Subject: Flatbed router and engraver for our sign-shop leases

Hello,

We lease workshop machines to sign makers and training shops. We want a three-axis flatbed router and engraver for acrylic, composite panel, wood and aluminium sheet, about 150 a year. They get hard use. Beginners drive them into the ends of travel, and every few years they come back to us, so wear must be taken up or renewed with ordinary hand tools.

The main tool must cover 1219 x 1524 mm and travel at 254 mm/s both ways. It needs 2.2 kW, 5,000 to 23,000 rpm, and shanks up to 13 mm. Allow for 10 kg of attachments at the tool. Work up to 120 mm thick must pass underneath, and the bed must take 150 kg of material. Thin sheets, whole or halved, must lie flat with nothing on top for the cutter to hit. Most signs also need fixing holes, and we don't want the operator to stop and change tools for them.

Our customers have small rooms. With every moving part at its furthest, the machine must stay within 2.4 x 2.7 m of floor. It may weigh 900 kg at most, and the work surface may be no higher than 1.0 m.

Each site has 380 V three-phase at 16 A, compressed air at 6 bar, and a computer with USB. The electrics must follow EN 60204-1. There must be a stop button within reach on both sides, and no tool may drop when the power fails.

We can pay about 19,000 euros a machine, ready to run.

Regards,
Equipment purchasing

# The design

**Where the floor space goes**

The floor limit settles the layout. If the table moved, a 1219 mm sheet would sweep 2438 mm. Even along the 2.7 m side, that leaves 262 mm for the table's margins, the frame and the cable loops. So the sheet lies still and a gantry moves over it. The gantry runs on 25 mm profile rails on ledges 53 mm below the deck's top, outside its edges. Rails on top of the deck would stand in the way of loading and catch the chips.

The moving parts come to about 200 kg with the 10 kg of attachments, which is an estimate. At 254 mm/s that is 200 x 0.254² / 2 = 6.5 J, and X motors that keep pushing with 1.2 kN add 6.6 J over a buffer's 5.5 mm. Rubber buffers take the first of it. On X and Y they stand 6 mm beyond the working travel, with a screw in a bent lug behind each X buffer as a dead stop.

For X and Y I compare ball screws with racks. A screw of 5 mm lead would have to turn at 3,050 rpm over more than 1.2 m, and a slim one whips. I take module 1.5 racks and a 20-tooth pinion of 30 mm pitch diameter. One motor for the whole gantry would push at one side of rails 1776 mm apart, with blocks only 390 mm apart to resist the racking. So each side gets its own motor and home switch, and the gantry squares itself when it homes.

The price decides for steppers without encoders instead of servos. A 4.5 N m motor through a 3:1 belt gives 4.5 x 3 / 0.015 = 900 N standing, and I count on 600 N when it runs. Two of them accelerate 200 kg at 6 m/s². Full speed is 254 / 94.2 x 3 = 8.1 turns a second, or 485 rpm, which suits a stepper.

The pinion hangs outside its two 6202 bearings. At 900 N of thrust the tooth force is 958 N, 48 mm from the shaft's 15 mm shoulder, which gives 139 MPa. The shoulder's 0.5 mm radius about doubles that. That asks for 42CrMo4, hardened at the teeth, and its fatigue life is still to be worked out. X and Y share one transmission, three to a machine. A stud with two nuts draws the housing into mesh, so worn teeth are taken up with a spanner and a hex key.

**Long pieces that must be true**

At 150 machines a year, extrusion dies pay for the long profiles: two side profiles, thirteen deck planks and the beam. Most of the rest is sawn, laser-cut, folded, milled or turned. Castings would need patterns and still need milling.

The beam is 6063, 220 deep and 170 high, with a middle web. Counting only its 10 mm floor and 8 mm top skin, I = 20.8 million mm⁴. The 890 N of the Z axis at mid-span then bends it 890 x 1776³ / (48 x 70,000 x 20.8 million) = 0.07 mm, before the small twist from the tool's overhang. Whether that will do depends on an accuracy that the request doesn't give.

The base is welded from S235 tube, and welding pulls it out of line. So the side profiles bear on sixteen pads, all milled in one set-up after welding. The uprights are treated the same way: laser-cut plate, welded, then milled where the rail blocks, transmission and beam sit. The threads under the long rails lie in a position zone of 0.3 mm and the rail's own holes in one of 0.5. An M6 screw has 1.0 of room in its 7 mm hole, so every screw goes in.

A 20 mm steel plate for the deck would weigh 1.96 x 1.68 x 0.02 x 7,850 = 517 kg, too much of the 900. Hollow planks are lighter, and they bring T-slots and air chambers with them. Four 60 x 80 tubes carry them. If one tube took all 1,500 N of material, the stress would be 264 N m / 32,600 mm³ = 8 MPa.

**Holding a sheet with nothing on top of it**

Clamps stand in the cutter's way, and tape takes time and leaves glue. I use vacuum. A 22 kPa blower draws through a filter, five valves and the planks' chambers. Two layers of channelled MDF lead the air up to a 14 mm spoilboard. Air passes MDF only where its dense skin is gone, so both faces of the spoilboard are skimmed and left bare.

Eighteen channels of 1180 x 52 mm give 1.10 m². If 10 kPa reaches a full sheet, 11 kN presses it down, and at a friction of 0.3 it resists 3.3 kN. Both X motors together push 1.8 kN at their peak. A half sheet resists about 1.65 kN, short of that peak, so it needs 11 kPa and its bare zones must be shut. The zones divide the bed only along the beam, so a half sheet of 610 x 1524 mm leaves half of every channel bare. Beside it, 1296 - 610 = 686 mm of the spoilboard's length lies open, so a PVC mat of 690 x 1660 mm, 1 mm thick, comes with each machine to cover it. It lies loose and isn't in the model's parts list, so it must be ordered separately. How well the skimmed board passes air is the least certain figure here.

The spoilboard is the part that customers wear out. Twelve M6 screws hold all three layers, with their heads 5.1 mm below the surface, so it can be skimmed several times and then changed with two keys. Two brackets that lie over the near edge come off for that.

**Two tools on one carriage**

For the holes I weigh a tool changer against a second head. A changer costs more and takes up process area. A 300 W drilling spindle beside the main one is simpler. A 25 mm air cylinder feeds it through 160 mm with 491 mm² x 0.6 MPa, or about 290 N. The price of this is reach: the drill stands 208 mm to the side of the main tool and 58 mm behind it.

The Z slide runs on two 15 mm rails, driven by a 16 x 5 ball screw. Slide, spindle and attachments weigh about 25 kg, or 245 N. The motor gives 1.9 x 6.28 / 0.005 = 2,390 N standing, and I count on 890 N when it runs. A ball screw runs back under load, so the Z motor has a power-off brake. The drill's cylinder has a pilot check valve. For aluminium there is a mist nozzle on each side of the carriage.

**Cables, stops and service**

Eight lines run through a closed chain along the near side, and six go on through a second chain on the beam. Each chain's loop reaches beyond the frame at one end of travel, and I count that in the floor space. The control box hangs under the rear of the deck with its door flush with the end. On hinges, the open door would make the machine about 2.75 m long. So six screws hold it and it lifts off, and its two leads of about 1 m let it lie on the floor under the box. A red button on each end of the beam travels with the gantry. With the gantry at the rear, these two are 1.6 m from the table's front end, so a fixed one stands near each corner of the table too. All six drop the axis supply at once, while the inverter brakes the spindle.

Assembly starts with the base on its feet, then the box, side profiles and rails, the planks with their pipework, and the boards. Uprights, beam, transmissions, carriage and heads follow. The near belt guard has an open notch for the cables, so it comes off without unplugging a motor.

**Check against the request**

- Area: met for the main tool, 1219 x 1524 mm, with the two edge brackets off; they reach up to 71 mm into it. Holes without a tool change: missed, as the drill reaches only 1161 x 1316 mm of it. Near the edge, the main spindle must drill. To reach all of it, Y travel must grow by 208 mm and X travel by 58 mm; the longer beam makes the machine up to 2.4 + 0.21 = 2.61 m wide, against the 2.7 m.
- Speed of 254 mm/s: met on the motor figures; lost steps under heavy cuts are to be tested.
- Spindle of 2.2 kW, 5,000 to 23,000 rpm, shanks to 13 mm: met by the bought spindle and its ER20 collet.
- 10 kg at the tool: met, 245 N against the Z drive's 890 N.
- 120 mm of work: met, with 150 mm under the beam. The near mist nozzle hangs lower, at about 125 mm as set, and can be bent up.
- 150 kg on the bed: met, 8 MPa in a deck tube against the 235 MPa of S235.
- Crashes at the ends: not shown. What the X buffers take of the 13 J, and whether the bent lugs stand the rest, must be worked out before release.
- Sheets held flat: to be tested, half sheets first, for their 11 kPa; weakest for one of 610 x 1524 mm. That one gets the airtight mat beside it, over the bare half of the bed.
- Floor: met, about 2.2 x 2.4 m with both chain loops at their furthest, and 2.2 + 0.06 = 2.26 m by 2.61 m once the travel has grown, which is an estimate until that is drawn. The control box's door lifts off and needs no room to swing.
- Mass: estimated at 750 to 820 kg against 900; to be worked out again with the longer travel, and weighed.
- Work surface: met, 900 mm against 1.0 m.
- Supply: met when running, as 5.5 kW is 12 A at a power factor of 0.7, against 16 A. Starting current is to be tested. Air at 6 bar and USB: met.
- EN 60204-1: the isolator's handle is at 706 mm, within its 600 to 1900. The blower's starter misses: its buttons sit at 572 mm at most, under the 600 for hand controls. The rest is to be assessed.
- Stop buttons on both sides: met, with one on each end of the beam and one near each corner of the table, all in the same stop circuit. No dropping tool: missed. Brake and check valve are there for a power failure, which is to be tested, but the brake holds only through the Z belt. A torn belt would drop the spindle, so a power-off brake must act on the ball screw itself and close whenever Z stands still, as it does for a change of cutter. A belt that tears in mid-move would still drop it, so a sensor on the screw must close the brake then too; until it does, hands must stay clear while Z moves.
- Wear renewed by hand tools: met for rack mesh, belts and spoilboard. How guide blocks, ball screw and bearings are changed that way is still to be worked out.
- Price: not costed, and it must be before release. Open-loop steppers, one transmission used three times, bought guides and the absence of castings serve it.

Weak spots that stay open: without encoders, a lost step goes unnoticed until the next homing, and I have not worked out a positioning accuracy. The buyer has yet to say what the signs need, and that decides on encoders. The blower's start button has only about 30 mm of finger room in front of it, because of the vacuum pipe, so the starter must move up and clear of it.

**Three changes still to be drawn**

The model that follows has neither the screw's brake with its sensor, nor the longer travel, nor the higher starter yet. All hold up its release: the brake because someone could be hurt, the others because the request isn't met without them.

The 245 N on the slide turn the screw with 245 x 0.005 / 6.28 = 0.2 N m, so a brake of 0.4 N m holds twice that. Where it fits is still to be worked out, as the belt has to come off over the screw's top end. For the travel, the uprights must stand further apart, and deck, beam, guides, racks and chains have to be worked out anew.

design.py (build123d, millimetres) builds the pieces and their assembly, and ends with product, the parts list, where each made piece names the folder of its shop programs. Part 1 of 6:

FILE: design.py
"""Three-axis flatbed router and engraver with a 1219 x 1524 process area and a vacuum deck."""

import math
from functools import cache
from typing import NamedTuple

from build123d import *


CUT = Mode.SUBTRACT
BASED = (Align.CENTER, Align.CENTER, Align.MIN)
HERE = [Location()]
BOTH = (-1, 1)

# ---------------------------------------------------------------- fasteners
CAP, BUTTON, SUNK, GRUB = "ISO4762", "ISO7380", "ISO10642", "ISO4026"
PITCH = {3: 0.5, 4: 0.7, 5: 0.8, 6: 1, 8: 1.25, 10: 1.5, 20: 2.5}
CLEARANCE = {3: 3.4, 4: 4.5, 5: 5.5, 6: 6.6, 8: 9, 10: 11}
COUNTERBORE = {4: 7.5, 5: 9.5, 6: 11, 8: 14}
CAP_HEAD = {3: 5.5, 4: 7, 5: 8.5, 6: 10, 8: 13, 10: 16}
BUTTON_HEAD = {3: 5.7, 4: 7.6, 5: 9.5, 6: 10.5, 8: 14}
NUT = {6: (10, 5.2), 8: (13, 6.8), 10: (16, 5), 12: (18, 6), 16: (22, 5), 20: (30, 18), 22: (28, 5), 25: (32, 6)}  # across flats, height
LOCK_NUT = {5: (8, 4.7, 6.2), 8: (13, 6.8, 9.2), 12: (18, 10.8, 14.4)}  # ISO 10511: across flats, height of the hexagon, height
WASHER = {5: (5.3, 15, 1.2), 6: (6.4, 18, 1.6), 10: (10.5, 20, 2)}  # under each head that bears on a slot or on fibreboard: bore, outside, thickness
CLINCH = {4: (5.4, 7.9, 2), 5: (6.4, 8.7, 2), 6: (8.7, 11, 4)}  # self-clinching nuts: hole, outside, height
LUG_T = 1
TURNED_TO = {"+x": (0, 90, 0), "-x": (0, -90, 0), "+y": (-90, 0, 0), "-y": (90, 0, 0), "+z": (0, 0, 0), "-z": (180, 0, 0)}


def facing(axis, points):
    """A place at each point, with its z along that axis."""
    return [Location(p, TURNED_TO[axis]) for p in points]


def within(datums, places):
    return [datum * place for datum in datums for place in places]


def spaced(count, pitch, middle=0):
    return [middle + (k - (count - 1) / 2) * pitch for k in range(count)]


class Bolts(NamedTuple):
    """A set of like screws: each place is under a head, and grip is the length that passes free."""
    kind: str
    d: int
    length: float
    grip: float
    places: list

    def seen_from(self, datum):
        return self._replace(places=within([datum.inverse()], self.places))

    def laid_on(self, *datums):
        return self._replace(places=within(datums, self.places))

    def behind(self, t):
        """The places of their nuts, on the back of a wall of that thickness."""
        return [place * Pos(0, 0, -self.grip - t) * Rot(180, 0, 0) for place in self.places]


def bolts(kind, d, length, grip, axis, points):
    return Bolts(kind, d, length, grip, facing(axis, points))


def earth_bolts(axis, point):
    """An M5 screw of its own holds each earth lug on bare metal; the point is on that metal."""
    return Bolts(BUTTON, 5, 6, LUG_T, [place * Pos(0, 0, LUG_T) for place in facing(axis, [point])])


# ---------------------------------------------------------------- table
TABLE_L, TABLE_W, DECK_Z = 1960, 1680, 850
X_TRAVEL, Y_TRAVEL, Z_TRAVEL, DRILL_TRAVEL = 1219, 1524, 190, 160
MID, EDGE = TABLE_L / 2, TABLE_W / 2
GANTRY_X, CARRIAGE_Y, Z_DOWN = 906, -533, 29
OVERRUN, Z_OVERRUN = 6, (1, 4)  # from each end of the working travel to its buffer; the switches trip in between
X_REACH, Y_REACH = X_TRAVEL / 2 + OVERRUN, Y_TRAVEL / 2 + OVERRUN
X_RANGE = [MID - GANTRY_X + s * X_REACH for s in BOTH]
Y_RANGE = [-CARRIAGE_Y + s * Y_REACH for s in BOTH]
Z_RANGE = [-Z_DOWN - Z_OVERRUN[0], Z_TRAVEL - Z_DOWN + Z_OVERRUN[1]]


def both_sides(x, y, z):
    """A datum on the near side, and the same turned round on the far side."""
    return [Pos(x, -y, z), Pos(x, y, z) * Rot(0, 0, 180)]


# Profile guides: rail width and height, block width, length, height and floor gap, hole pattern, rail and block thread, seat of the rail screw's head, depth of the block's thread, the rail's hole as sold
class Guide(NamedTuple):
    rail_w: float
    rail_h: float
    width: float
    length: float
    height: float
    gap: float
    across: float
    along: float
    rail_thread: int
    block_thread: int
    seat: float
    depth: float
    hole: float


HG25 = Guide(23, 22, 48, 84, 36, 5.5, 35, 35, 6, 6, 13, 6, 7)  # the low block, HGL25CA
HG20 = Guide(20, 17.5, 44, 78, 30, 4.6, 32, 36, 5, 5, 9, 6, 6)
HG15 = Guide(15, 15, 34, 62, 28, 4.3, 26, 26, 4, 4, 9.7, 5, 4.5)
RAIL_PITCH = 60
# The threads under a long rail are cut in one set-up with its seat, and the rail is ordered with its holes to a position of 0.5 over the whole length
RAIL_THREAD_ZONE = 0.3
X_RAIL_L, Y_RAIL_L, Z_RAIL_L, DRILL_RAIL_L, RAIL_STRIP_T = 1950, 2070, 420, 300, 0.5


def rail_bolts(guide, rail_length, length):
    return bolts(CAP, guide.rail_thread, length, guide.seat, "+z", [(x, 0, guide.seat) for x in spaced(round(rail_length / RAIL_PITCH + 0.01), RAIL_PITCH)])


def block_bolts(guide, length, grip):
    return bolts(CAP, guide.block_thread, length, grip, "+z", [(i * guide.along / 2, j * guide.across / 2, guide.height + grip) for i in BOTH for j in BOTH])


X_RAIL_BOLTS, Y_RAIL_BOLTS = rail_bolts(HG25, X_RAIL_L, 25), rail_bolts(HG20, Y_RAIL_L, 20)
Z_RAIL_BOLTS, DRILL_RAIL_BOLTS = rail_bolts(HG15, Z_RAIL_L, 20), rail_bolts(HG15, DRILL_RAIL_L, 20)
X_BLOCK_BOLTS, Y_BLOCK_BOLTS, Z_BLOCK_BOLTS = block_bolts(HG25, 14, 8.7), block_bolts(HG20, 16, 10.7), block_bolts(HG15, 16, 11.7)
X_BUFFER, Y_BUFFER, Z_BUFFER, BUFFER_STUD = (30, 20, 8), (20, 25, 6), (25, 15, 6), 10  # diameter, length, thread

# Racks and pinions: module 1.5, 20 degrees
MODULE, PINION_TEETH, PINION_W, BACKLASH = 1.5, 20, 20, 0.06
PINION_R, TOOTH_PITCH = MODULE * PINION_TEETH / 2, math.pi * MODULE
RACK, X_RACK_TEETH, Y_RACK_TEETH, RACK_HOLE_PITCH = 17, 320, 380, 125
PINION_OVER_RACK = RACK - MODULE + PINION_R  # from the rack's back to the pinion's axis
X_RACK_BOLTS, Y_RACK_BOLTS = (bolts(CAP, 5, 20, 11, "-y", [(x, RACK / 2 - 11, 7) for x in spaced(n, RACK_HOLE_PITCH)]) for n in (12, 15))

# Side profile: its datum is the middle of the deck's edge, and -y is outward
SIDES = both_sides(MID, EDGE, DECK_Z)
PLANK_H, LIP, PROFILE_W, PROFILE_H = 40, 10, 47, 138
LEDGE_OUT, LEDGE_TOP, LEDGE_UNDER, RAIL_OUT, RACK_OUT = 72, -53, -78, 48, 54
SEAT_STOCK = 0.5  # left on the seats by the die, and milled off
SHOULDER = -RAIL_OUT - HG25.rail_w / 2
SIDE_SECTION = [(LIP, 0), (0, 0), (0, LEDGE_TOP), (SHOULDER, LEDGE_TOP), (SHOULDER, -50), (-68, -50), (-LEDGE_OUT, -54), (-LEDGE_OUT, LEDGE_UNDER), (RACK / 2 - RACK_OUT, LEDGE_UNDER),
                (RACK / 2 - RACK_OUT, -90), (-12, -90), (0, -102), (0, -PROFILE_H), (PROFILE_W, -PROFILE_H), (PROFILE_W, -PLANK_H), (LIP, -PLANK_H)]
STOP_WALL = 13  # the outer wall, where the end stops' threads are cut
SIDE_VOID = [(35, -48), (8, -48), (8, -63), (-34, -63), (-34, -80), (-9, -80), (STOP_WALL, -102), (STOP_WALL, -130), (35, -130)]
X_RAIL_AT = Pos(0, -RAIL_OUT, LEDGE_TOP)
X_RACK_AT = Pos(0, -RACK_OUT, LEDGE_UNDER) * Rot(0, 180, 0)
X_BLOCK_OUT, SENSOR_X, SENSOR_Z = 195, 75, -118
FLAG_L, FLAG_W, FLAG_T = 210, 30, 6
FLAG_X = X_TRAVEL / 2 + 1 + SENSOR_X + FLAG_L / 2
FLAGS = [Pos(-FLAG_X, 0, SENSOR_Z), Pos(FLAG_X, 0, SENSOR_Z) * Rot(0, 180, 0)]
# Under the ledge a lug on each side of the drive wall runs squarely onto a buffer
STRIKER, STRIKER_X, STRIKER_END, END_STOP_W, END_STOP_GRIP = (15, 40), 165, -9, 40, 16  # STRIKER_X is its outer face
END_STOP_FACE = FLAG_X - X_REACH - STRIKER_X - X_BUFFER[1]
X_BUFFER_AT = Location((END_STOP_FACE, -FLAG_T - END_STOP_W / 2, 0), TURNED_TO["+x"])
FLAG_BOLTS = bolts(CAP, 8, 35, FLAG_T + END_STOP_GRIP, "-y", [(x, -FLAG_T - END_STOP_GRIP, 0) for x in (-90, -65)])
# At each end of a ledge a screw in a bent lug stands 5.5 behind the buffer's face, as a dead stop for the drive wall.
DEAD_STOP, DEAD_STOP_T, DEAD_STOP_X, DEAD_STOP_Z = (45, 32, 22), 5, 895, -66  # the lug's legs and width
DEAD_STOPS = [Pos(s * DEAD_STOP_X, -LEDGE_OUT, DEAD_STOP_Z) * Rot(0, 90 - 90 * s, 0) for s in BOTH]
DEAD_STOP_BOLTS, DEAD_STOP_SCREW = bolts(BUTTON, 5, 16, DEAD_STOP_T, "-y", [(x, -DEAD_STOP_T, 0) for x in (22, 37)]), bolts(CAP, 8, 30, 16, "-x", [(-16, -19, 0)])
EDGE_BOLTS = bolts(BUTTON, 8, 25, LIP, "-y", [(x, 0, -24) for x in (-964, -578, 0, 578, 964)])
CAP_HOLES = [(-58, -66), (41, -90)]
END_T, RUBBER_T, GASKET_T = 6, 3, 2.5  # a gasket as cut, and as squeezed
PROFILE_END_BOLTS = [bolts(SUNK, 6, 20, END_T, axis, [(s * (MID + END_T), y, z) for y, z in CAP_HOLES]) for s, axis in zip(BOTH, ("-x", "+x"))]
# A fixed stop button near each corner: in the end plate in front, and in a tongue of each profile cap behind
CORNER_STOPS = [facing(axis, [(s * (MID + END_T), 150, -95)])[0] for s, axis in zip(BOTH, ("-x", "+x"))]
CAP_TONGUE = (190, -45)  # its end and its top, under the planks

# Welded base; walls, and the tubes under the deck
TUBE, TUBE_WALL, TUBE_R, PAD_T = 80, 5, 8, 8
LEG_X, LEG_Y, LEG_Z = (255, 1446), EDGE - PROFILE_W - PAD_T - TUBE / 2, 80
LONG_L, LONG_H, LONG_WALL, BEARER_W = 1740, 120, 6, 60
BED_Z, LOW_TOP, CROSS_L = DECK_Z - PLANK_H, 222, 2 * LEG_Y - TUBE
BASE_X, BASE_SIDE = sum(LEG_X) / 2, LEG_Y + TUBE / 2
LEG_H, LOW_L = BED_Z - LONG_H - LEG_Z, LEG_X[1] - LEG_X[0] - TUBE
BEARER_X, CROSS_X = spaced(4, 485, MID), (LEG_X[0], 1120, LEG_X[1])
LEGS = [place for x in LEG_X for place in both_sides(x, LEG_Y, LEG_Z)]
LONG_TUBES, LOW_TUBES = both_sides(MID, LEG_Y, BED_Z - LONG_H / 2), both_sides(BASE_X, LEG_Y, LOW_TOP - TUBE / 2)
BEARERS, CROSS_TUBES = [Pos(x, 0, BED_Z - TUBE / 2) for x in BEARER_X], [Pos(x, 0, LOW_TOP - TUBE / 2) for x in CROSS_X]
VENT_D, LEG_PLATE_T, FOOT_D = 6.5, 12, 76
TUBE_ENDS = [Pos(MID + s * LONG_L / 2, y, BED_Z - LONG_H / 2) * Rot(0, 0, 90 - s * 90) for s in BOTH for y in (-LEG_Y, LEG_Y)]
# The side profiles lie against pads and stand on their ledges; all sixteen are milled in one set-up of the welded base, and so the rails run parallel
PAD_BAR, PAD_Z, PADS = (40, 15), (-150, -50), [Pos(s * x, 0, 0) for s in BOTH for x in (110, 400, 610, 835)]
PROFILE_HOLE, KEY_HOLE = CLEARANCE[8], 15  # screw and key pass the tube's inner wall
PAD_BOLTS = bolts(CAP, 8, 30, PAD_T + LONG_WALL, "+y", [(0, PROFILE_W + PAD_T + LONG_WALL, z) for z in (-62, -118)])
PROFILE_BOLTS = PAD_BOLTS.laid_on(*PADS)
PANEL_T, PANEL_L, PANEL_Z, PANEL_H = 3, 1240, 236, 450
PANELS = both_sides(BASE_X, BASE_SIDE, PANEL_Z)
VENT_SLOT, VENT_PITCH, VENT_ROWS, LOW_SLOTS, LOW_ROW = (185, 22), 255, (224, 265, 306), ((-390, 235), (0, 460), (390, 235)), 36
PANEL_BOLTS = bolts(BUTTON, 5, 8, PANEL_T, "-y", [(x - BASE_X, -PANEL_T, z) for x in LEG_X for z in (25, PANEL_H - 25)])
TRAY_X, TRAY_Z, TRAY_W, TRAY_T, TRAY_FLANGES = (150, 1455), 415, 130, 3, (62, 27)
TRAY_AT = Pos(TRAY_X[0], -BASE_SIDE - PANEL_T, TRAY_Z)
TRAY_BOLTS = bolts(BUTTON, 6, 10, TRAY_T, "-y", [(x - TRAY_X[0], -TRAY_T, -48) for x in spaced(5, 260, BASE_X)])
DUCT_X, DUCT_H, DUCT_T = 868 - TRAY_X[0], 63, 2
DUCT_BOLTS = bolts(BUTTON, 5, 8, DUCT_T, "-y", [(DUCT_X + x, -TRAY_W - DUCT_T, -17) for x in (30, 293, 556)])
SHELF_AT, SHELF, SHELF_T = Pos(CROSS_X[1] - TUBE / 2, 0, LOW_TOP), (CROSS_X[2] - CROSS_X[1] + TUBE, -690, 560), 4
SHELF_BOLTS = bolts(BUTTON, 5, 10, SHELF_T, "+z", [(x, y, SHELF_T) for x in (TUBE / 2, SHELF[0] - TUBE / 2) for y in (-660, 70, 535)])
LOOM_SLOT_AT, MAINS_SLOT_AT = facing("-y", [(1.5 * VENT_PITCH, -PANEL_T, VENT_ROWS[0]), (LOW_SLOTS[-1][0], -PANEL_T, LOW_ROW)])
HANGER, HANGER_Y, HANGER_Z = (80, 40), 265, (370, 802)  # two tubes on the last bearer carry the control box
HANGERS = [Pos(BEARER_X[-1] + (BEARER_W + HANGER[0]) / 2, s * HANGER_Y, 0) for s in BOTH]
HANGER_ENDS = [Pos(0, 0, z) * Rot(0, -90 * s, 0) for s, z in zip(BOTH, HANGER_Z)]
BASE_EARTH = earth_bolts("+y", (0, HANGER[1] / 2, 430))
JUNCTION_AT, JUNCTION = Pos(1172, -BASE_SIDE, 186), (125, 60, 94)
JUNCTION_BOLTS = bolts(CAP, 4, 12, 5, "-y", [(s * 52, -5, -4) for s in BOTH])
STARTER_AT, STARTER_BODY = Pos(LEG_X[0] - TUBE / 2, 20 - LEG_Y, 530), (24, 78, 170, 84)  # depth of the base, width, height, depth over the buttons' face
STARTER_BOLTS = bolts(CAP, 5, 12, 5, "-x", [(-5, 0, s * 93) for s in BOTH])

# Deck: planks with a T-slot of 12 between each two
PLANK_L, WIDE, NARROW, PLANK_WALL, PLANK_FOOT = 2015, 170, 84, 4, 6
SLOT_GAP, SLOT_MOUTH, SLOT_W, SLOT_LIP, SLOT_NOTCH = 9, 12.5, 21, 8, 24
STRIP, STRIP_X = (18, 3), (8, 1720)  # a steel strip on the floor of each slot clamps the feet of two planks
WIDE_Y = spaced(7, WIDE)
NARROW_Y = [s * (3.5 * WIDE + k * NARROW) for s in BOTH for k in (0.5, 1.5)]
SLOT_Y = sorted(spaced(8, WIDE) + [y + math.copysign(NARROW / 2, y) for y in NARROW_Y])
WIDE_PLANKS, NARROW_PLANKS = ([Pos(GASKET_T, y, BED_Z) for y in ys] for ys in (WIDE_Y, NARROW_Y))
STRIP_TOP = PLANK_FOOT + STRIP[1]
PLANK_BOLTS = bolts(CAP, 6, 16, STRIP_TOP, "+z", [(x, y, BED_Z + STRIP_TOP) for x in BEARER_X for y in SLOT_Y])
PLANK_END_X = (0, PLANK_L + 2 * GASKET_T)
PLANK_END_BOLTS = [bolts(SUNK, 5, 20, END_T + GASKET_T, axis, [(x + s * END_T, y, BED_Z + PLANK_H / 2) for y in WIDE_Y + NARROW_Y]) for s, x, axis in zip(BOTH, PLANK_END_X, ("-x", "+x"))]
END_PLATE_AT, REAR_STRIP_AT = Pos(0, 0, DECK_Z), Pos(PLANK_END_X[1], 0, DECK_Z)
EDGE_RIB, SUCTION_D, PORT_D = 12, 5.5, 18
SUCTION_X = spaced(8, 160, 710)
BOARD_X, BOARD_L, BOARD_W, BOARD_T, SKIN_T, SKIN_BACK = 710, 1320, 828, 18, 14, 12
CHANNEL, AIR_D = (1180, 52, 5), 12  # a channel in each face of a base board, and the holes that join the two
WORK_Z = DECK_Z + 2 * BOARD_T + SKIN_T
BOARD_HALVES = [Pos(BOARD_X, 0, DECK_Z), Pos(BOARD_X, 0, DECK_Z) * Rot(0, 0, 180)]
SKIN_RECESS, SKIN_FLOOR = 24, 4  # the screws hold all three layers, and their heads lie deep in the spoilboard
BOARD_GRIP = 2 * BOARD_T + SKIN_FLOOR + WASHER[6][2]
BOARD_BOLTS = bolts(BUTTON, 6, 60, BOARD_GRIP, "+z", [(x, y, BOARD_GRIP) for x in spaced(3, 450) for y in (SLOT_Y[1], -WIDE / 2)])
BRACKET_W, BRACKET_T, BRACKET_DOWN, BRACKET_REACH = 104, 3, 20, (149, 93)
BRACKETS = [Pos(x - MID, 0, 0) for x in (149, 578)]
BRACKET_BOLTS = bolts(BUTTON, 5, 12, BRACKET_T, "-y", [(s * 40, -BRACKET_T, -9) for s in BOTH])

# Vacuum pipework: PVC 75 and 40
MAIN_D, MAIN_WALL, BRANCH_D, BRANCH_WALL, GLUE_GAP = 75, 3.6, 40, 3, 0.1
ELBOW_R, ELBOW_D, SOCKET_L, VALVE_L, VALVE_SOCKET = 45, 88, 42, 100, 22
PIPE_X, MAIN_Z, SUCTION_Z, DROP_Y, VALVE_Z = 55, 555, 270, 265, 699
VALVE_Y = (-750, -632, -340, -220, 120)
VALVE_SHUT = (0, 0, 0, 0, 90)
VALVES = [Pos(PIPE_X, y, VALVE_Z) for y in VALVE_Y]
ZONES = [(-772, -687), (-672, -435), (-415, -265), (-245, 75), (95, 772)]
ZONE_W, ZONE_L, ZONE_T, ZONE_POCKET, ZONE_DEPTH, ZONE_BOLT_X = 90, 1566, 30, 44, 14, 35
ZONE_AT = Pos(PIPE_X, 0, BED_Z - GASKET_T)
ZONE_BOLTS = bolts(CAP, 6, 30, STRIP_TOP + GASKET_T, "+z", [(s * ZONE_BOLT_X, y, STRIP_TOP + GASKET_T) for s in BOTH for y in SLOT_Y if abs(y) not in (1.5 * WIDE, 3.5 * WIDE + NARROW)])
MANIFOLD_L, SHORT_PIPE_L = DROP_Y - VALVE_Y[0] - 2 * ELBOW_R, MAIN_Z - SUCTION_Z - 2 * ELBOW_R
RISER_L = VALVE_Z - VALVE_L / 2 + VALVE_SOCKET - MAIN_Z - ELBOW_R
NIPPLE_Z = VALVE_Z + VALVE_L / 2 - VALVE_SOCKET
NIPPLE_L = BED_Z - GASKET_T - ZONE_DEPTH - NIPPLE_Z
BLOWER_AT, BLOWER_PORTS, FILTER_L = Pos(1090, DROP_Y + 75, LOW_TOP + SHELF_T), 75, 275
BLOWER_BOLTS = bolts(CAP, 8, 20, 6, "+z", [(x, s * 142, 6) for x in (110, 250) for s in BOTH])
STUB_X = BLOWER_AT.position.X + SOCKET_L - SHORT_PIPE_L
FILTER_X = STUB_X + SOCKET_L - FILTER_L
SUCTION_L = FILTER_X + SOCKET_L - PIPE_X - ELBOW_R

# Control box, under the deck's rear end with its door flush with it; its datum is the middle of the back wall's foot
BOX_AT, BOX_D, BOX_W, BOX_H, BOX_T, BOX_OPENING = Pos(HANGERS[0].position.X + HANGER[0] / 2, 0, 356), 200, 600, 440, 2, (544, 396)
BOX_BOLTS = bolts(BUTTON, 6, 10, BOX_T, "+x", [(BOX_T, s * HANGER_Y, z) for s in BOTH for z in (36, BOX_H - 36)])
SEAL, DOOR_GAP, DOOR_FLANGE, DOOR_OVER = (10, 5), 3.5, 16, 4  # the sponge seal as sold, and as squeezed
DOOR_X = BOX_D + DOOR_GAP + BOX_T
# The door lifts off; its screws stand outside the seal, each in a spacer that sets the squeeze
DOOR_BOLTS = bolts(BUTTON, 5, 10, BOX_T + DOOR_GAP, "+x", [(DOOR_X, s * 291, z) for s in BOTH for z in (30, BOX_H / 2, BOX_H - 30)])
DRIVER, INVERTER, MOTOR_SUPPLY, RESISTOR = (97, 53, 130), (150, 110, 120), (115, 50, 195), (30, 165, 40)  # depth, width, height
DRIVERS = [Pos(BOX_T, y, 185) for y in spaced(4, 62, -122)]
INVERTER_AT, MOTOR_SUPPLY_AT, RESISTOR_AT, DIN_AT, DIN_L = Pos(BOX_T, 65, 185), Pos(BOX_T, 190, 160), Pos(BOX_T, 30, 50), Pos(BOX_T, -65, 350), 360
DRIVER_BOLTS, INVERTER_BOLTS, SUPPLY_BOLTS = (bolts(CAP, 4, 8, 3, "+x", [(3, 0, s * (size[2] / 2 + 6)) for s in BOTH]) for size in (DRIVER, INVERTER, MOTOR_SUPPLY))
RESISTOR_BOLTS = bolts(CAP, 4, 8, 3, "+x", [(3, s * (RESISTOR[1] / 2 + 6), 0) for s in BOTH])
DIN_BOLTS = bolts(BUTTON, 4, 6, 1, "+x", [(1, s * (DIN_L / 2 - 9), 0) for s in BOTH])
DIN_UNITS = {"Terminal row": ([-152], 24, 45), "Breaker": ([-110], 54, 70), "Mains filter": ([-54], 50, 80), "Contactor": ([-3, 45], 45, 85), "Safety relay": ([94], 45, 110), "Logic supply": ([140], 40, 100),
             "Drill fuse": ([167], 8, 90)}  # places, width, depth
BACK_BOLTS = [DRIVER_BOLTS.laid_on(*DRIVERS), INVERTER_BOLTS.laid_on(INVERTER_AT), SUPPLY_BOLTS.laid_on(MOTOR_SUPPLY_AT), RESISTOR_BOLTS.laid_on(RESISTOR_AT), DIN_BOLTS.laid_on(DIN_AT)]
BOX_EARTH, DOOR_EARTH = earth_bolts("+x", (BOX_T, -150, 284)), earth_bolts("-x", (DOOR_X - BOX_T, 215, 150))
# Isolator and reset stand 706 over the floor (EN 60204-1 asks for 600 to 1900), where the operator looks along the deck.
ISOLATOR_AT, RESET_AT, PENDANT_AT = facing("+x", [(DOOR_X, y, z) for y, z in ((DIN_AT.position.Y + DIN_UNITS["Breaker"][0][0], DIN_AT.position.Z), (-60, DIN_AT.position.Z), (120, 300))])
ISOLATOR_STEM, ISOLATOR_SHAFT, ISOLATOR_FORK, PENDANT = 26, 6, 11, (190, 110, 28)
PCB_T, STANDOFF_L, STANDOFF_D, PCB_INSET = 1.6, 10, 4.2, 5
MOTION_PCB, GANTRY_PCB, CARRIAGE_PCB = (150, 100), (130, 80), (70, 100)
MOTION_SOCKETS = {"near motor": (-50, 38), "far motor": (-25, 38), "Y motor": (0, 38), "Z motor": (25, 38), "inverter": (50, 38), "pendant": (62, 12), "computer": (62, -12), "supply": (-56, -38), "signals": (-12, -38), "safety": (22, -38), "fan": (50, -38)}
GANTRY_SOCKETS = {"near X 1": (-44, -28), "near X 2": (-28, -28), "signals": (10, -28), "stop loop": (44, -28), "far X 1": (-44, -2), "far X 2": (-28, -2), "probe": (50, -2), "carriage": (-20, 28), "near stop": (22, 28), "far stop": (44, 28)}
CARRIAGE_SOCKETS = {"signals": (0, 38), "near Y": (-17, -37), "far Y": (0, -37), "Z": (17, -37), "drill up": (-20, -14), "brake": (25, 24), "mist valve": (25, 12), "drill valve": (25, 0), "drill motor": (25, -12)}
MOTION_PCB_AT = Location(Plane((STANDOFF_L, 195, 335), (0, 1, 0), (1, 0, 0)))
ENTRY_Z, ENTRY_X, ENTRY = 70, spaced(7, 20, 92), (150, 24)
ENTRY_BOLTS = bolts(BUTTON, 4, 10, 6, "-y", [(ENTRY_X[3] + s * 84, -BOX_W / 2 - 6, ENTRY_Z) for s in BOTH])
FAN, FILTER_HOLE, FILTER_FRAME = 120, 125, (150, 8)
FAN_AT, OUTLET_AT = Pos(BOX_D / 2, BOX_W / 2, 190) * Rot(0, 0, 180), Pos(BOX_D / 2, -BOX_W / 2, 330)
FILTER_BOLTS = bolts(BUTTON, 4, 12, FILTER_FRAME[1], "-y", [(i * 68, -FILTER_FRAME[1], j * 68) for i in BOTH for j in BOTH])
GLAND_X, GLAND_Y = 175, {"earth": -230, "starter": -200, "mains": -170, "pendant": 120, "computer": 150, "stops": 90}
GLAND_HOLE, BOX_GLANDS, SHELF_GLAND = 16.5, facing("-z", [(GLAND_X, y, 0) for y in GLAND_Y.values()]), Pos(292, -660, SHELF_T)


def pcb_bolts(size):
    return bolts(CAP, 3, 6, PCB_T, "+z", [(i * (size[0] / 2 - PCB_INSET), j * (size[1] / 2 - PCB_INSET), PCB_T) for i in BOTH for j in BOTH])


def standoffs(size):
    return [place * Pos(0, 0, -PCB_T - STANDOFF_L) for place in pcb_bolts(size).places]


# ---------------------------------------------------------------- transmission, the same for both X sides and for Y
# Its datum is where the pinion's axis meets the housing's seat; z points to the pulleys and x to the motor.
BELT_PITCH, SMALL_TEETH, LARGE_TEETH, BELT_CENTRES, BELT_T = 5, 20, 60, 94.6, 1.14  # HTD 400-5M
GROOVE_D, GROOVE_DEPTH, GROOVE_FLARE = 3.4, 2.2, 0.45
OVERHANG, HOUSING_H, HOUSING_W, WING_T, HOUSING_BACK, HOUSING_FRONT, WING_END = 44, 68, 90, 12, 40, 46, 142
BEARING_BORE, BEARING_D, BEARING_W, BEARING_FLOOR, BEARING_RELIEF, COLLAR_D = 15, 35, 11, 4, 30, 21  # 6202
RETAINER_D, RETAINER_T, PULLEY_Z, PULLEY_W, HUB_D, HUB_L, SHAFT_END, FLAT_AT = 53, 3, 77, 18, 34, 12, 125.5, 6.5
HUB_END = PULLEY_Z + PULLEY_W + HUB_L
SHAFT_WASHER = (13, 24, 2.5)  # ISO 7089 M12: it carries the nut over the pulley's bore
NUT_Z = HUB_END + SHAFT_WASHER[2]
BIG_MOTOR, SMALL_MOTOR = (86, 80, 73, 14, 37, 10), (57, 114, 38.1, 10, 30, 5)  # NEMA 34 and 23: square, length, pilot, shaft, shaft length, flange
TENSION = 3  # slot travel that tightens a belt
MOTOR_AT = Pos(BELT_CENTRES, 0, HOUSING_H - WING_T)
MOTOR_BOLTS = bolts(CAP, 6, 30, WING_T + WASHER[6][2], "+z", [(i * 34.8, j * 34.8, WING_T + WASHER[6][2]) for i in BOTH for j in BOTH])
MOTOR_NUT = (17, 5, 4.5)  # square, height, corner: it can't turn in the motor's corner, so one key sets the belt
PLUG_THREAD, PLUG_SEAT, PLUG_AXIS, PLUG_REACH = 16, 11, 23, 26  # a keyed M16 socket on each motor, and its elbow plug
MOTOR_SOCKET, Z_MOTOR_SOCKET = facing("-y", [(0, -BIG_MOTOR[0] / 2, -35), (0, -SMALL_MOTOR[0] / 2, -79)])
HOUSING_BOLTS = bolts(CAP, 8, 35, 24, "+z", [(i * 24, j * 24, 24) for i in BOTH for j in BOTH])
RETAINER_BOLTS = bolts(BUTTON, 4, 10, RETAINER_T, "+z", [(x, y, HOUSING_H + RETAINER_T) for x, y in ((22, 0), (0, 22), (-22, 0), (0, -22))])
HUB_GRUB = bolts(GRUB, 5, 10, 0, "+x", [(FLAT_AT + 10, 0, HUB_END - HUB_L / 2)])
SMALL_PULLEY_AT = Pos(BELT_CENTRES, 0, PULLEY_Z)
# A stud in the housing, with a nut on each side of a fixed block, draws the pinion into mesh and takes up wear; the housing's screws then clamp it.
MESH_BLOCK, MESH_GAP, MESH_Z, MESH_ROD = (12, 48, 20), 8.5, 10, 40
X_MESH_AT, Y_MESH_AT = Pos(-HOUSING_BACK, 0, 0) * Rot(0, 0, 180), Pos(0, HOUSING_W / 2, 0) * Rot(0, 0, 90)
MESH_STUD = bolts("", 6, 12, 0, "+x", [(0, 0, MESH_Z)])
MESH_BOLTS = bolts(CAP, 5, 30, MESH_BLOCK[2], "+z", [(MESH_GAP + MESH_BLOCK[0] / 2, s * 16, MESH_BLOCK[2]) for s in BOTH])


def tip_radius(teeth):
    return (teeth * BELT_PITCH / math.pi - BELT_T) / 2


def pulley_grub(bore):
    """One set screw on the shaft's flat, and one a quarter turn on."""
    return Bolts(GRUB, 5, 5, 0, facing("+x", [(bore / 2 - 0.5 + 5, 0, -5.5)]) + facing("+y", [(0, bore / 2 + 5, -5.5)]))


# ---------------------------------------------------------------- gantry
# An upright's datum is its middle, over the deck's edge; -y is outward.
UPRIGHTS = both_sides(GANTRY_X, EDGE, DECK_Z)
CLEAR_HEIGHT = 150
UP_W, UP_IN, UP_OUT, UP_TOP, UP_LOW, CHEEK_T, TOP_T, COVER_T, COVER_LOW = 200, -20, -230, WORK_Z + CLEAR_HEIGHT - DECK_Z, -205, 8, 10, 2, -250
FOOT_L, FOOT_IN, FOOT_OUT, FOOT_T, FOOT_Z = 512, -14, -94, 15, LEDGE_TOP + HG25.height
# Milled after welding: the blocks' seat with its shoulder, the transmission's seat, and the top under the beam
FOOT_LIP, FOOT_SHOULDER, WALL_SEAT, WALL_SEAT_W, WALL_STOCK, TOP_STOCK = 5, -RAIL_OUT - HG25.width / 2, -RACK_OUT - OVERHANG, 104, 1, 2
FOOT_TOP, FOOT_LOW, WALL_T, WALL_OUT, WALL_LOW = FOOT_Z + FOOT_T, FOOT_Z - FOOT_LIP, 12, WALL_SEAT - WALL_STOCK, -195
PINION_Z, PINION_HOLE = LEDGE_UNDER - PINION_OVER_RACK, 40
X_MOTOR_Z, MOTOR_CORNER = PINION_Z - BELT_CENTRES, 30  # wall and guard reach this far into the motor's corners, and keep fingers off the belt
X_BLOCKS = [Pos(s * X_BLOCK_OUT, -RAIL_OUT, LEDGE_TOP) for s in BOTH]
X_DRIVE_AT = Location(Plane((0, WALL_SEAT, PINION_Z), (0, 0, -1), (0, -1, 0)))
X_SENSORS, X_SENSOR_L, SENSOR_L = facing("-y", [(s * SENSOR_X, -FLAG_T - 2, SENSOR_Z) for s in BOTH]), 105, 55
SENSOR_SEAT = X_SENSORS[0].position.Y - WALL_OUT
STRIKERS = [Pos(s * (STRIKER_X - STRIKER[0] / 2), 0, SENSOR_Z - 2) for s in BOTH]
SPAN_PLAY = 4  # the beam is dowelled at its near end only; slots take up the rails' gauge at the far end, and are then clamped
BEAM_BOLTS = bolts(CAP, 10, 30, TOP_T + WASHER[10][2], "-z", [(s * 62, y, UP_TOP - TOP_T - WASHER[10][2]) for s in BOTH for y in (-112, -206)])
DOWELS, DOWEL = [Pos(0, y, UP_TOP - TOP_T + 1) for y in (-60, -202)], (8, 16)
DOWEL_SEAT = DOWEL[0] - 0.02  # the reamer for a pressed dowel
DOWEL_SLOT = (DOWEL[0] + 2, DOWEL[0] + 0.05)  # the inner dowel locates the beam in a reamed hole, and the outer one clocks it in this slot
LOOM_AT, LOOM_D, LOOM_BORE = (65, -150), 44, 38
COVER_BOLTS = bolts(BUTTON, 4, 10, COVER_T, "-y", [(s * (UP_W - CHEEK_T) / 2, UP_OUT - COVER_T, z) for s in BOTH for z in (165, -10, -185)])
SKIRT_L, SKIRT_NOSE = 161, -88
FOOT_COVER_BOLTS = {s: bolts(BUTTON, 4, 10, COVER_T, "+z", [(s * x, y, FOOT_TOP + COVER_T) for x, y in ((235, -30), (155, -60))]) for s in BOTH}
SKIRT_BOLTS = {s: bolts(BUTTON, 6, 12, COVER_T, "-y", [(s * 125, WALL_OUT - COVER_T, -118)]) for s in BOTH}
PANEL_HOLE, SMALL_HOLE = 22.5, 12.5
GUARD_T, GUARD_LOW = 1.5, -252
GUARD_BOLTS = bolts(BUTTON, 4, 10, GUARD_T, "-z", [(s * (UP_W - CHEEK_T) / 2, y, UP_LOW - GUARD_T) for s in BOTH for y in (-215, -115)])
GUARD_PORT, GUARD_PORT_AT = (42, 26), Pos(LOOM_AT[0], WALL_OUT - GUARD_T, -222)  # a notch, open upward, so that the guard comes off with the cables in place
TOUCH_PLATE, TOUCH_PLATE_AT = (40, 12), Location((24, -206, GUARD_LOW - GUARD_T), TURNED_TO["-z"])
TOOL_CLIP, TOOL_CLIP_AT = (14, 12), Location((-12, -206, GUARD_LOW - GUARD_T), TURNED_TO["-z"])
GAUGE_AT, SELECTOR_AT, REGULATOR_AT, COUPLING_AT, TOGGLE_AT = facing("-y", [(x, UP_OUT - COVER_T, z) for x, z in ((-58, 160), (8, 163), (-56, 80), (-12, 41), (6, -57))])
CLIP_BOLTS = bolts(BUTTON, 5, 12, 8, "-y", [(74, UP_OUT - COVER_T - 8, -170)])
SPARE_BOLTS = bolts(BUTTON, 4, 6, 0, "-y", [(29, UP_OUT - COVER_T, z) for z in (-148, -167)])  # they close the holes for a holster
GANTRY_EARTH = earth_bolts("-y", (66, UP_IN - CHEEK_T, 45))
TAG, TAGS = (52, 24, 1.5), facing("-y", [(x, UP_OUT - COVER_T, z) for x, z in ((-58, 117), (8, 122), (2, 72), (4, -30))])
GANTRY_PCB_AT, PILLAR_STUD = Location((-20, UP_IN - CHEEK_T - STANDOFF_L, 110), TURNED_TO["-y"]), 6

# Beam: its datum is the middle of the lower front edge. Walls and web
BEAM_AT = Pos(GANTRY_X - UP_W / 2, 0, DECK_Z + UP_TOP)
BEAM_L, BEAM_D, BEAM_H, LAND, TOP_PAD, FRONT_LIP, REAR_LIP, LIP_R = 2 * (EDGE - UP_OUT), 220, 170, 155, 166, 30, 201, 10
FRONT_RAIL_Z, TOP_RAIL_X, Y_RACK_X, BRIDGE_T = 38, 56, 94, 16
Y_PINION_Z = TOP_PAD + HG20.height + BRIDGE_T - OVERHANG
RACK_PAD, RACK_BACKING, RIB_Z, CROWN_R = Y_PINION_Z - RACK / 2, 5, (124, 133, 142), 4
CHAIN_RIB = (143, 145.5, LAND + 15)  # guides the Y chain, and keeps it off the pinion
LIP_ARC, CROWN_ARC = ([(r * (1 - math.cos(a)), r * (1 - math.sin(a))) for a in (k * math.pi / 12 for k in range(7))] for r in (LIP_R, CROWN_R))
BEAM_CROWN = [(BEAM_D - u, BEAM_H - v) for u, v in CROWN_ARC] + [(REAR_LIP, BEAM_H), (REAR_LIP, LAND), (CHAIN_RIB[1], LAND), CHAIN_RIB[1:], CHAIN_RIB[::2], (CHAIN_RIB[0], LAND)]
BEAM_SEATS = [(106, LAND), (106, RACK_PAD), (Y_RACK_X, RACK_PAD), (Y_RACK_X, RACK_PAD + RACK_BACKING), (72, RACK_PAD + RACK_BACKING), (72, TOP_PAD), (40, TOP_PAD), (40, LAND)]
BEAM_BROW = [(FRONT_LIP, LAND), (FRONT_LIP, BEAM_H)] + [(u, BEAM_H - v) for u, v in LIP_ARC[::-1]]
BEAM_SECTION = ([(0, 0), (BEAM_D, 0)] + BEAM_CROWN + BEAM_SEATS + BEAM_BROW
                + [p for z in RIB_Z[::-1] for p in ((0, z + 4), (2, z + 3), (2, z + 1), (0, z))] + [(0, 70), (-3, 66), (-3, 62), (0, 62)])
BEAM_FLOOR = 10
FLOOR_PAD = 16  # the floor along both lower corners, where the threads of the uprights' screws are cut
BEAM_VOIDS = [[(18, FLOOR_PAD), (48, FLOOR_PAD), (54, BEAM_FLOOR), (72, BEAM_FLOOR), (72, 147), (24, 147), (12, 135), (12, 22)],
              [(80, BEAM_FLOOR), (134, BEAM_FLOOR), (140, FLOOR_PAD), (204, FLOOR_PAD), (212, 24), (212, 133), (198, 147), (80, 147)]]
Y_RAILS = [Location(Plane((0, 0, FRONT_RAIL_Z), (0, 1, 0), (-1, 0, 0))), Pos(TOP_RAIL_X, 0, TOP_PAD) * Rot(0, 0, 90)]
Y_RACK_AT = Location(Plane((Y_RACK_X, 0, Y_PINION_Z), (0, -1, 0), (1, 0, 0)))
BEAM_ENDS = [Pos(0, -BEAM_L / 2, 0), Pos(0, BEAM_L / 2 + COVER_T, 0)]
BEAM_COVER_HOLES = [(9, 9), (BEAM_D - 9, 9), (11, 152), (BEAM_D - 10, 152)]
BEAM_COVER_BOLTS = [bolts(BUTTON, 5, 12, COVER_T, axis, [(x, s * (BEAM_L / 2 + COVER_T), z) for x, z in BEAM_COVER_HOLES]) for s, axis in zip(BOTH, ("-y", "+y"))]
STOP_AT = (122, 86)
STOP_BUTTONS = [Location((STOP_AT[0], s * (BEAM_L / 2 + COVER_T), STOP_AT[1]), TURNED_TO[axis]) for s, axis in zip(BOTH, ("-y", "+y"))]
PLATE_W, STOP_BLOCK, STOP_AXIS = 228, (18, 36, 42), 32  # the buffers meet the whole height of the bridge's edge
STOP_Y = Y_REACH + PLATE_W / 2 + Y_BUFFER[1]
STOP_BLOCKS = [Pos(x, s * STOP_Y, BEAM_H) * Rot(0, 0, 90 - 90 * s) for x in (FRONT_LIP - STOP_BLOCK[0] / 2, BEAM_D - STOP_BLOCK[0] / 2) for s in BOTH]
STOP_BOLTS = bolts(CAP, 6, 45, 34, "+z", [(0, 26, 34)])
STOP_BUFFER = facing("-y", [(0, 0, STOP_AXIS)])
Y_SENSOR_X, Y_SENSOR_Y = 19, 80
Y_FLAG_BOLTS = bolts(CAP, 8, 12, 0, "+z", [(Y_SENSOR_X, s * (Y_TRAVEL / 2 + Y_SENSOR_Y + 9), BEAM_H) for s in BOTH])
RAIL_END = (26, 14)
RAIL_ENDS = facing("-x", [(0, s * (Y_RAIL_L / 2 + RAIL_END[0] / 2 + 1), FRONT_RAIL_Z) for s in BOTH])
RAIL_END_BOLTS = bolts(BUTTON, 8, 25, RAIL_END[1], "+z", [(0, 0, RAIL_END[1])])
LANE_X, CABLE_SLOT = 173, (40, 130, 10)  # width, length, place along the beam

# ---------------------------------------------------------------- carriage and heads
# Their datum is the middle of the carriage plate's back, level with the underside of the bridge.
BRIDGE_Z = TOP_PAD + HG20.height
CARRIAGE_IN_BEAM = Pos(-HG20.height, CARRIAGE_Y, BRIDGE_Z)
CARRIAGE_AT = BEAM_AT * CARRIAGE_IN_BEAM
PLATE_T, PLATE_Z, WINDOW, BRIDGE_L, Y_BLOCK_OUT = 16, (-186, 252), (58, -166, 180), 250, 77
Y_BLOCKS = [CARRIAGE_IN_BEAM.inverse() * Pos(0, CARRIAGE_Y + s * Y_BLOCK_OUT, 0) * rail for rail in Y_RAILS for s in BOTH]
Y_DRIVE_AT = Pos(HG20.height + Y_RACK_X + PINION_OVER_RACK, 45, BRIDGE_T) * Rot(0, 0, -90)
BRIDGE_BOLTS = bolts(CAP, 6, 25, 9, "-x", [(-9, s * y, BRIDGE_T / 2) for s in BOTH for y in (42, 64, 102)])
Y_SENSORS = facing("+z", [(HG20.height + Y_SENSOR_X, s * Y_SENSOR_Y, BEAM_H + 10 - BRIDGE_Z) for s in BOTH])
Z_RAIL_Y, Z_RAIL_Z, Z_BLOCK_Z = 82, 29, (-91, 37)
Z_RAILS = [Location(Plane((-PLATE_T, s * Z_RAIL_Y, Z_RAIL_Z), (0, 0, 1), (-1, 0, 0))) for s in BOTH]
Z_BLOCKS = [rail * Pos(z - Z_RAIL_Z, 0, 0) for rail in Z_RAILS for z in Z_BLOCK_Z]
SCREW_X, SCREW_D, SCREW_LEAD, SCREW_LOW = -16, 16, 5, -158  # SFU1605
NUT_BLOCK_Z, NUT_BLOCK_W, NUT_BODY, NUT_FLANGE = (-124, -84), 52, 28, (48, 40, 10)
NUT_BOLTS = bolts(CAP, 5, 20, NUT_FLANGE[2], "+z", [(SCREW_X + i * 13.4, j * 13.4, NUT_BLOCK_Z[1] + NUT_FLANGE[2]) for i in BOTH for j in BOTH])
SLIDE_BACK = -PLATE_T - HG15.height
# A block on the carriage plate carries a buffer on each end, and a block on the slide runs squarely onto each; 8 more would pass before metal meets
Z_STOP, Z_STOP_Y, Z_STOP_Z = (20, 30, 24), 47, -22  # height off its plate, width, length
Z_STOP_AT = Pos(-PLATE_T, Z_STOP_Y, Z_STOP_Z) * Rot(0, 0, 180)
Z_STRIKERS = [Pos(SLIDE_BACK, Z_STOP_Y, Z_STOP_Z - s * (Z_STOP[2] + Z_BUFFER[1]) - reach) for s, reach in zip(BOTH, Z_RANGE)]
Z_STOP_BOLTS = bolts(CAP, 6, 35, Z_STOP[0], "+x", [(Z_STOP[0], s * 9.5, 0) for s in BOTH])
Z_BUFFERS = [Location((HG15.height / 2, 0, s * Z_STOP[2] / 2), TURNED_TO[axis]) for s, axis in ((1, "+z"), (-1, "-z"))]
# The Z switch stands 27 from the rail and sees a screw's head on the slide at each end of the travel
Z_SENSOR_AT = Location((SLIDE_BACK + 10, -Z_STOP_Y, 32), TURNED_TO["+x"])
Z_FLAG_BOLTS = bolts(CAP, 8, 12, 0, "+x", [(SLIDE_BACK, -Z_STOP_Y, z) for z in (68, -136)])
PLATE_SPARE_BOLT = bolts(BUTTON, 5, 8, 0, "-x", [(-PLATE_T, 97, 188)])
Z_HOUSING_Z, Z_HOUSING_R, Z_HOUSING_EAR, THRUST, Z_PLATE_T, Z_CENTRES = (105, 139), 26, (14, 52), (12, 28, 8), 8, 75  # 7001 bearings, HTD 250-5M
Z_COLLAR, Z_NUT_H = (18, 12.1, 9), 8  # the collar lifts the bearing nut clear of the motor plate, for its spanner and its key
Z_HOUSING_BOLTS = bolts(CAP, 6, 25, Z_HOUSING_EAR[0], "+x", [(Z_HOUSING_EAR[0], s * 43, z) for s in BOTH for z in (113, 131)])
Z_PLATE_BOLTS = bolts(CAP, 4, 16, 3.6, "+z", [(x, s * y, Z_HOUSING_Z[1] + 3.6) for s in BOTH for x, y in ((SCREW_X - 3, 20.5), (7, 32))])
Z_MOTOR_AT = Pos(SCREW_X + Z_CENTRES, 0, Z_HOUSING_Z[1])
Z_MOTOR_BOLTS = bolts(CAP, 5, 25, Z_PLATE_T + WASHER[5][2], "+z", [(i * 23.57, j * 23.57, Z_PLATE_T + WASHER[5][2]) for i in BOTH for j in BOTH])
Z_PULLEY_Z, Z_PULLEY_W, SCREW_PULLEY_Z = 160, 11, (158, 172)  # the screw's pulley has no flanges, so the belt slips onto it
Z_PULLEY_AT, SCREW_PULLEY_AT = (Pos(x, 0, z) * Rot(0, 0, 90) for x, z in ((SCREW_X + Z_CENTRES, Z_PULLEY_Z), (SCREW_X, sum(SCREW_PULLEY_Z) / 2)))
SCREW_PULLEY_GRUB = Bolts(GRUB, 4, 6, 0, facing("+x", [(SMALL_MOTOR[3] / 2 - 0.5 + 6, 0, 0)]) + facing("+y", [(0, SMALL_MOTOR[3] / 2 + 6, 0)]))

Z_GUARD_Z, Z_GUARD_T, Z_GUARD_BOLTS = (147.5, WINDOW[2], 193), 4, bolts(BUTTON, 4, 12, 4, "-x", [(-PLATE_T - 4, s * 24, 187) for s in BOTH])
CARRIAGE_EARTH, MIST_HOLE = earth_bolts("+z", (228, -85, BRIDGE_T)), Pos(14, -83, 0)
SIDE_T, TIE, HOOD_T, HOOD_Z, HOOD_X = 4, 16, 1.5, 246, 314
SIDE_Y = PLATE_W / 2 + SIDE_T
TOP_TIES, REAR_TIES = [(x, HOOD_Z - HOOD_T - TIE / 2) for x in (20, 141, 174)], [(HOOD_X - HOOD_T - TIE / 2, z) for z in (42, 123, 208)]
TIES = [Pos(x, 0, z) for x, z in TOP_TIES] + [Pos(x, 0, z) * Rot(0, 90, 0) for x, z in REAR_TIES]
TIE_END_BOLTS = {s: bolts(BUTTON, 5, 16, SIDE_T, axis, [(0, s * SIDE_Y, 0)]) for s, axis in zip(BOTH, ("-y", "+y"))}
HOOD_BOLTS = bolts(BUTTON, 4, 10, HOOD_T, "+z", [(0, s * 85, TIE / 2 + HOOD_T) for s in BOTH])
SIDE_BOLTS = {s: bolts(BUTTON, 5, 16, SIDE_T, axis, [(-PLATE_T / 2, s * SIDE_Y, z) for z in zs]) for s, axis, zs in ((-1, "-y", (42, 131, 235)), (1, "+y", (190, 235)))}
CONDUIT_AT, CONDUIT_D, CONDUIT_THREAD, HOOD_JOINT = (55, 70), 20, 25, 82
CONDUIT_GLAND = Pos(*CONDUIT_AT, HOOD_Z)
OVAL_AT, OVAL, OVAL_WALL = Location((96, -SIDE_Y, 116), TURNED_TO["-y"]), (86, 140, 36), 3
OVAL_BOLTS = bolts(BUTTON, 4, 12, 7, "+z", [(s * 62, -8, 7) for s in BOTH])
OVAL_FACE_BOLTS = bolts(BUTTON, 4, 40, OVAL[2], "+z", [(x, y, OVAL[2]) for x, y in ((-32, 25), (0, -60))])
MIST_VALVE_BOLTS = bolts(CAP, 3, 8, 4, "+z", [(0, s * 36, 4) for s in BOTH])
VALVE_PORT, LEAD_PORT, MIST_PORT = (72, 100), (250, 124), (120, 136)
GROMMETS = facing("-y", [(x, -SIDE_Y, z) for x, z in (VALVE_PORT, LEAD_PORT, MIST_PORT)])
DRILL_PORT, DRILL_PORT_AT = (42, 24), Location((48, SIDE_Y, 150), TURNED_TO["+y"])
TANK_AT, TANK_PORTS = Pos(150, SIDE_Y, 122), facing("+y", [(x, 0, 0) for x in spaced(2, 24)])
TANK_BOLTS = bolts(BUTTON, 4, 8, 4, "+y", [(s * 34, 4, 0) for s in BOTH])
NOZZLES = [Location((-PLATE_T / 2, -PLATE_W / 2, -34), TURNED_TO["-y"]), Location((-94, 233, 48), TURNED_TO["+y"]) * Rot(0, 0, 180)]
NOZZLE_BOLTS = bolts(CAP, 4, 20, 12, "+z", [(0, y, 12) for y in (16, 28)])
AIR_VALVE_AT, AIR_VALVE_BOLTS = Location((105, PLATE_W / 2, 180), TURNED_TO["-y"]), MIST_VALVE_BOLTS
CARRIAGE_PCB_AT = Location(Plane((255, SIDE_Y - STANDOFF_L, 118), (1, 0, 0), (0, -1, 0)))

SLIDE_T, SLIDE_W, SLIDE_Z = 16, 214, (-256, 78)
SLIDE_FACE = SLIDE_BACK - SLIDE_T
NUT_BLOCK_BOLTS = bolts(CAP, 5, 20, 10, "-x", [(SLIDE_BACK - 10, s * 20, z) for s in BOTH for z in (-103, -117)])
MOUNT_T, MOUNT_W, MOUNT_WING, MOUNT_Z, MOUNT_SLOT = 20, 160, (10, 204), (-196, 0), 10
MOUNT_FACE = SLIDE_FACE - MOUNT_T
MOUNT_BOLTS = bolts(CAP, 6, 25, MOUNT_WING[0] + WASHER[6][2], "-x", [(SLIDE_FACE - MOUNT_WING[0] - WASHER[6][2], s * 92, z) for s in BOTH for z in spaced(3, 61, Z_BLOCK_Z[0])])
SPINDLE_BOLTS = bolts(CAP, 8, 25, 11, "+x", [(MOUNT_FACE + 11, s * 35, z) for s in BOTH for z in (-80, -175)])
SPINDLE_X, SPINDLE_W, SPINDLE_FRONT, SPINDLE_Z, NOSE_Z, COLLET_Z, TIP_Z = -144, 110, -199, (-226, -196, -55, 28), -240, (-315, -283), -333
SPINDLE_GLAND = Pos(SPINDLE_FRONT - 15, -18, -112)
ADJUSTER, ADJUSTER_X, ADJUSTER_ROD = (20, 90, 18), SLIDE_FACE - MOUNT_T / 2, (135, 150)  # the rod's top and length
ADJUSTER_BOLTS = bolts(CAP, 5, 25, 14, "-x", [(SLIDE_FACE - 14, s * 30, SLIDE_Z[1] - ADJUSTER[2] / 2) for s in BOTH])
POST_AT, POST = Pos(SLIDE_BACK - SLIDE_T / 2, 48, SLIDE_Z[1] - 12), (8, 70)

# Drilling head: its slide runs on two blocks of a profile rail, and a cylinder feeds it through a self-aligning coupler
DRILL_X, DRILL_Z, DRILL_BRACKET_T, GUIDE, STOP_ROD_Y, CYLINDER_Y = -94, (24, 114), 20, (60, 95), 160, 203
GUIDE_Y, DRILL_BRACKET_BACK, DRILL_RAIL_X, DRILL_RAIL_Z, DRILL_BLOCK_Z = SIDE_Y + DRILL_BRACKET_T, 6, -42, -40, (3, 73)
DRILL_RAIL_AT = Location(Plane((DRILL_RAIL_X, GUIDE_Y, DRILL_RAIL_Z), (0, 0, 1), (0, 1, 0)))
DRILL_BLOCKS = [DRILL_RAIL_AT * Pos(z - DRILL_RAIL_Z, 0, 0) for z in DRILL_BLOCK_Z]
DRILL_BRACKET_BOLTS = bolts(CAP, 6, 30, 17, "+y", [(-PLATE_T / 2, PLATE_W / 2 + 17, z) for z in (-158, -100, -40, 42, 96)])
GUIDE_BOLTS = bolts(CAP, 6, 25, 13, "-y", [(DRILL_X + s * 22, GUIDE_Y - 13, z) for s in BOTH for z in (40, 98)])
CYLINDER, ROD_OUT, ROD_THREAD, ROD_PITCH = (28, DRILL_TRAVEL + 86, 22, 10), 28, 22, 1.25  # outside, length, nose thread, rod; WF and AM of ISO 6432, bore 25
COUPLER, COUPLER_ROOM, COUPLER_TOP = (30, 38, 28), 34, 76  # outside, body, stud
STOP_ROD, STOP_ROD_HOLE = (12, 330), 14  # two nuts on it set the depth
CARRIER_T, CARRIER_Y, CARRIER_LOW, FEED_LUG, DRILL_MOTOR = 16, GUIDE_Y + HG15.height, -100, (50, 72, 16), (52, 116)
CARRIER_Z = DRILL_Z[0] - FEED_LUG[2]
DRILL_AT, DRILL_NOSE_Z = Pos(-86, CARRIER_Y + CARRIER_T + DRILL_MOTOR[0] / 2, 0), CARRIER_Z - 2 - DRILL_MOTOR[1]
FEED_LUG_BOLTS = bolts(CAP, 6, 25, 9, "+z", [(DRILL_X + s * 16, CARRIER_Y + CARRIER_T / 2, CARRIER_Z + 9) for s in BOTH])
DRILL_BOLTS = bolts(CAP, 5, 25, CARRIER_T, "-y", [(DRILL_AT.position.X + s * 16, CARRIER_Y, z) for s in BOTH for z in (-30, -88)])
DRILL_SOCKET = Location((DRILL_MOTOR[0] / 2, 0, -40), TURNED_TO["+x"])
NOSE_THREAD, NOSE_PITCH, NOSE_D, NOSE_L, LOCK_RING_T, NOSE_GAP = 24, 1.5, 32, 72, 6, 4
ARM_AT, ARM_BLOCK, ARM_D, ARM_L, ARM_Z = Pos(-32, SIDE_Y + DRILL_BRACKET_T / 2, DRILL_Z[1]), (32, 20, 62), 10, 280, 34  # the arm carries a dust hose, when one is fitted
ARM_BOLTS = bolts(CAP, 6, 70, 55, "+z", [(-8, 0, 55)])
ARM_ROD_AT = Location((7, -ARM_BLOCK[1] / 2 + ARM_L, ARM_Z), TURNED_TO["+y"])

DRIVES = within(UPRIGHTS, [X_DRIVE_AT]) + [CARRIAGE_AT * Y_DRIVE_AT]
MESHES = [drive * at for drive, at in zip(DRIVES, (X_MESH_AT, X_MESH_AT, Y_MESH_AT))]
RACK_MIDDLES = (GANTRY_X - MID, MID - GANTRY_X, CARRIAGE_Y + Y_DRIVE_AT.position.Y)
SHAFTS = [drive * Rot(0, 0, math.degrees(math.remainder(along, TOOTH_PITCH) / PINION_R)) for drive, along in zip(DRIVES, RACK_MIDDLES)]


# ---------------------------------------------------------------- cable chains
class Chain(NamedTuple):
    """A chain leaves its datum along x, bends up and back, and ends at (reach + way x the axis' position, rise)."""
    name: str
    datum: Location
    links: int
    pitch: float
    height: float
    width: float
    wall: float
    bend: float
    reach: float
    way: int
    rise: float


ANCHOR_L, ANCHOR_FLOOR, CHAIN_BRACKET_T = 65, 3, 5
X_CHAIN = Chain("X", Pos(800, -857, TRAY_Z + 27.5) * Rot(0, 0, 180), 21, 62, 55, 110, 8, 42, 30, -1, 220)
Y_CHAIN = Chain("Y", BEAM_AT * Pos(LANE_X, 150, LAND + 14) * Rot(0, 0, 90), 28, 56, 28, 50, 5, 33, CARRIAGE_Y + SIDE_Y + ANCHOR_L + 12 - 150, 1, 233)
FIXED_ANCHORS = {c.name: c.datum for c in (X_CHAIN, Y_CHAIN)}
MOVING_ANCHORS = {c.name: c.datum * Pos(c.reach, 0, c.rise) * Rot(0, 180, 0) for c in (X_CHAIN, Y_CHAIN)}


def anchor_bolts(chain, moving):
    s = 1 if moving else -1
    return bolts(BUTTON, 5, 8, ANCHOR_FLOOR, "-z" if moving else "+z", [(s * (ANCHOR_L - 22), j * (chain.width / 2 - chain.wall - 9), s * (chain.height / 2 - ANCHOR_FLOOR)) for j in BOTH])


X_BRACKET_X, X_BRACKET_Z = (-112, -60), TRAY_Z + X_CHAIN.rise - DECK_Z
X_BRACKET_BOLTS = bolts(CAP, 5, 20, WALL_T, "-y", [(-76, WALL_OUT, z) for z in (-158, -180)])
Y_BRACKET_X, Y_BRACKET_Z = HG20.height + LANE_X, LAND + Y_CHAIN.rise - BRIDGE_Z
Y_BRACKET_BOLTS = bolts(BUTTON, 4, 10, CHAIN_BRACKET_T, "+y", [(Y_BRACKET_X + s * 16, SIDE_Y + CHAIN_BRACKET_T, Y_BRACKET_Z - 28) for s in BOTH])


def pins(chain, headings):
    points = [(0, 0)]
    for a in headings:
        points.append((points[-1][0] + chain.pitch * math.cos(math.radians(a)), points[-1][1] + chain.pitch * math.sin(math.radians(a))))
    return points


def root(f, low, high):
    for _ in range(26):
        middle = (low + high) / 2
        low, high = (middle, high) if f(middle) * f(low) > 0 else (low, middle)
    return low
